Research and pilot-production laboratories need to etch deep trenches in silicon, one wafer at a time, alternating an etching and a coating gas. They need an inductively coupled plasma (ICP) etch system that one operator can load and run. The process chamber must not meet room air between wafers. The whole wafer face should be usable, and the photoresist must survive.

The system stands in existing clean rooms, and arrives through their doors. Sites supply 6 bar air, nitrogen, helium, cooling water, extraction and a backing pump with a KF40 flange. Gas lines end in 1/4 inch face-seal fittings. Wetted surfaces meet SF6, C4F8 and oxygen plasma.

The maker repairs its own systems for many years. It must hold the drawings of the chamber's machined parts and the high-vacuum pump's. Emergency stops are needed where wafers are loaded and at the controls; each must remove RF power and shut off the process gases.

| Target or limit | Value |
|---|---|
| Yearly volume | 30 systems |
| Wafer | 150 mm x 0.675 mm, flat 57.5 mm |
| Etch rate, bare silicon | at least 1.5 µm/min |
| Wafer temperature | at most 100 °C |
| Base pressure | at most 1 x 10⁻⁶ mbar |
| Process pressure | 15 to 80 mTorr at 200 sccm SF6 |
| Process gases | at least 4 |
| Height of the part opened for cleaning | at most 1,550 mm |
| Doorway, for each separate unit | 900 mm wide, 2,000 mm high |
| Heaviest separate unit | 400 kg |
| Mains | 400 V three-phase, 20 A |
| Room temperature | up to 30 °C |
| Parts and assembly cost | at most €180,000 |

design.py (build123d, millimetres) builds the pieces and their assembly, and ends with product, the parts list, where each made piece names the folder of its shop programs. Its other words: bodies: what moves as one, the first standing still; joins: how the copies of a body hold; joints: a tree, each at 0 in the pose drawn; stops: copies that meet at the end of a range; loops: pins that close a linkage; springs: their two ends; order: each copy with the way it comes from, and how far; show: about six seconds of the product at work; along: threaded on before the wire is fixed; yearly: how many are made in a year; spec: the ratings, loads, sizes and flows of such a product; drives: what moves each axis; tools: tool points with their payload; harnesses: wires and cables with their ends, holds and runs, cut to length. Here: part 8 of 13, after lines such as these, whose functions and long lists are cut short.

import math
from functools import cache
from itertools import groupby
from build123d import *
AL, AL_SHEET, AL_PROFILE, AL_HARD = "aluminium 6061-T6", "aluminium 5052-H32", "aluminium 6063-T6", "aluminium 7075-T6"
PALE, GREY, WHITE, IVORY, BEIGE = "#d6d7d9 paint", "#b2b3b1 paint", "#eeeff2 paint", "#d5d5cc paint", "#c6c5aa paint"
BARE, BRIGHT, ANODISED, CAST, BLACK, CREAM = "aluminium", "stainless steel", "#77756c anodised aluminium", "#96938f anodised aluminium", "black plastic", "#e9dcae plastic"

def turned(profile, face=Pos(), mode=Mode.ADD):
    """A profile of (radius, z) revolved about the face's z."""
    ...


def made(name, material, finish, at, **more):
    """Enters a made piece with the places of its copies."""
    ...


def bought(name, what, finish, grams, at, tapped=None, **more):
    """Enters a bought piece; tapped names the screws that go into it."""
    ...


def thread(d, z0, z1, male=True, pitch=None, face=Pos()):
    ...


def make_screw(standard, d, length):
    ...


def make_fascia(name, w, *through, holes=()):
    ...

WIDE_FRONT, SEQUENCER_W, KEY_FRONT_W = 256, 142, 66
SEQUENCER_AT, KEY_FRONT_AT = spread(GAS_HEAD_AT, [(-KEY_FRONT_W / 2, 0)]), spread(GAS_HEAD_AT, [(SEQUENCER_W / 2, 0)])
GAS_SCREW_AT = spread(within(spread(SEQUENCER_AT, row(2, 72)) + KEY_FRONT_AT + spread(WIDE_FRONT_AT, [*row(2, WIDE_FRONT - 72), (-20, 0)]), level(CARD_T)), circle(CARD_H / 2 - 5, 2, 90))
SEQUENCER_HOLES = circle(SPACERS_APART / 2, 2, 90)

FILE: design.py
@made("Sequencer front", AL_SHEET, IVORY, SEQUENCER_AT)
def make_sequencer_front():
    return make_fascia("Sequencer front", SEQUENCER_W, "Gas front screw", "Display screw", "Spacer screw")


@made("Key front", AL_SHEET, IVORY, KEY_FRONT_AT)
def make_key_front():
    return make_fascia("Key front", KEY_FRONT_W, "Gas front screw", holes=SEQUENCER_HOLES)


@bought("Gas front screw", "cross head panel screw M4 x 8 with captive cup washer", BRIGHT, 1.7, GAS_SCREW_AT, threads=[thread(4, 0, -8)])
def make_gas_front_screw():
    with BuildPart() as p:
        add(make_screw("ISO7045", 4, 8))
        turned([(3, 0), (5.2, 0), (5.2, 1.7), (4.7, 2.2), (4.3, 2.2), (4.3, 1), (3, 1)])
    return p.part
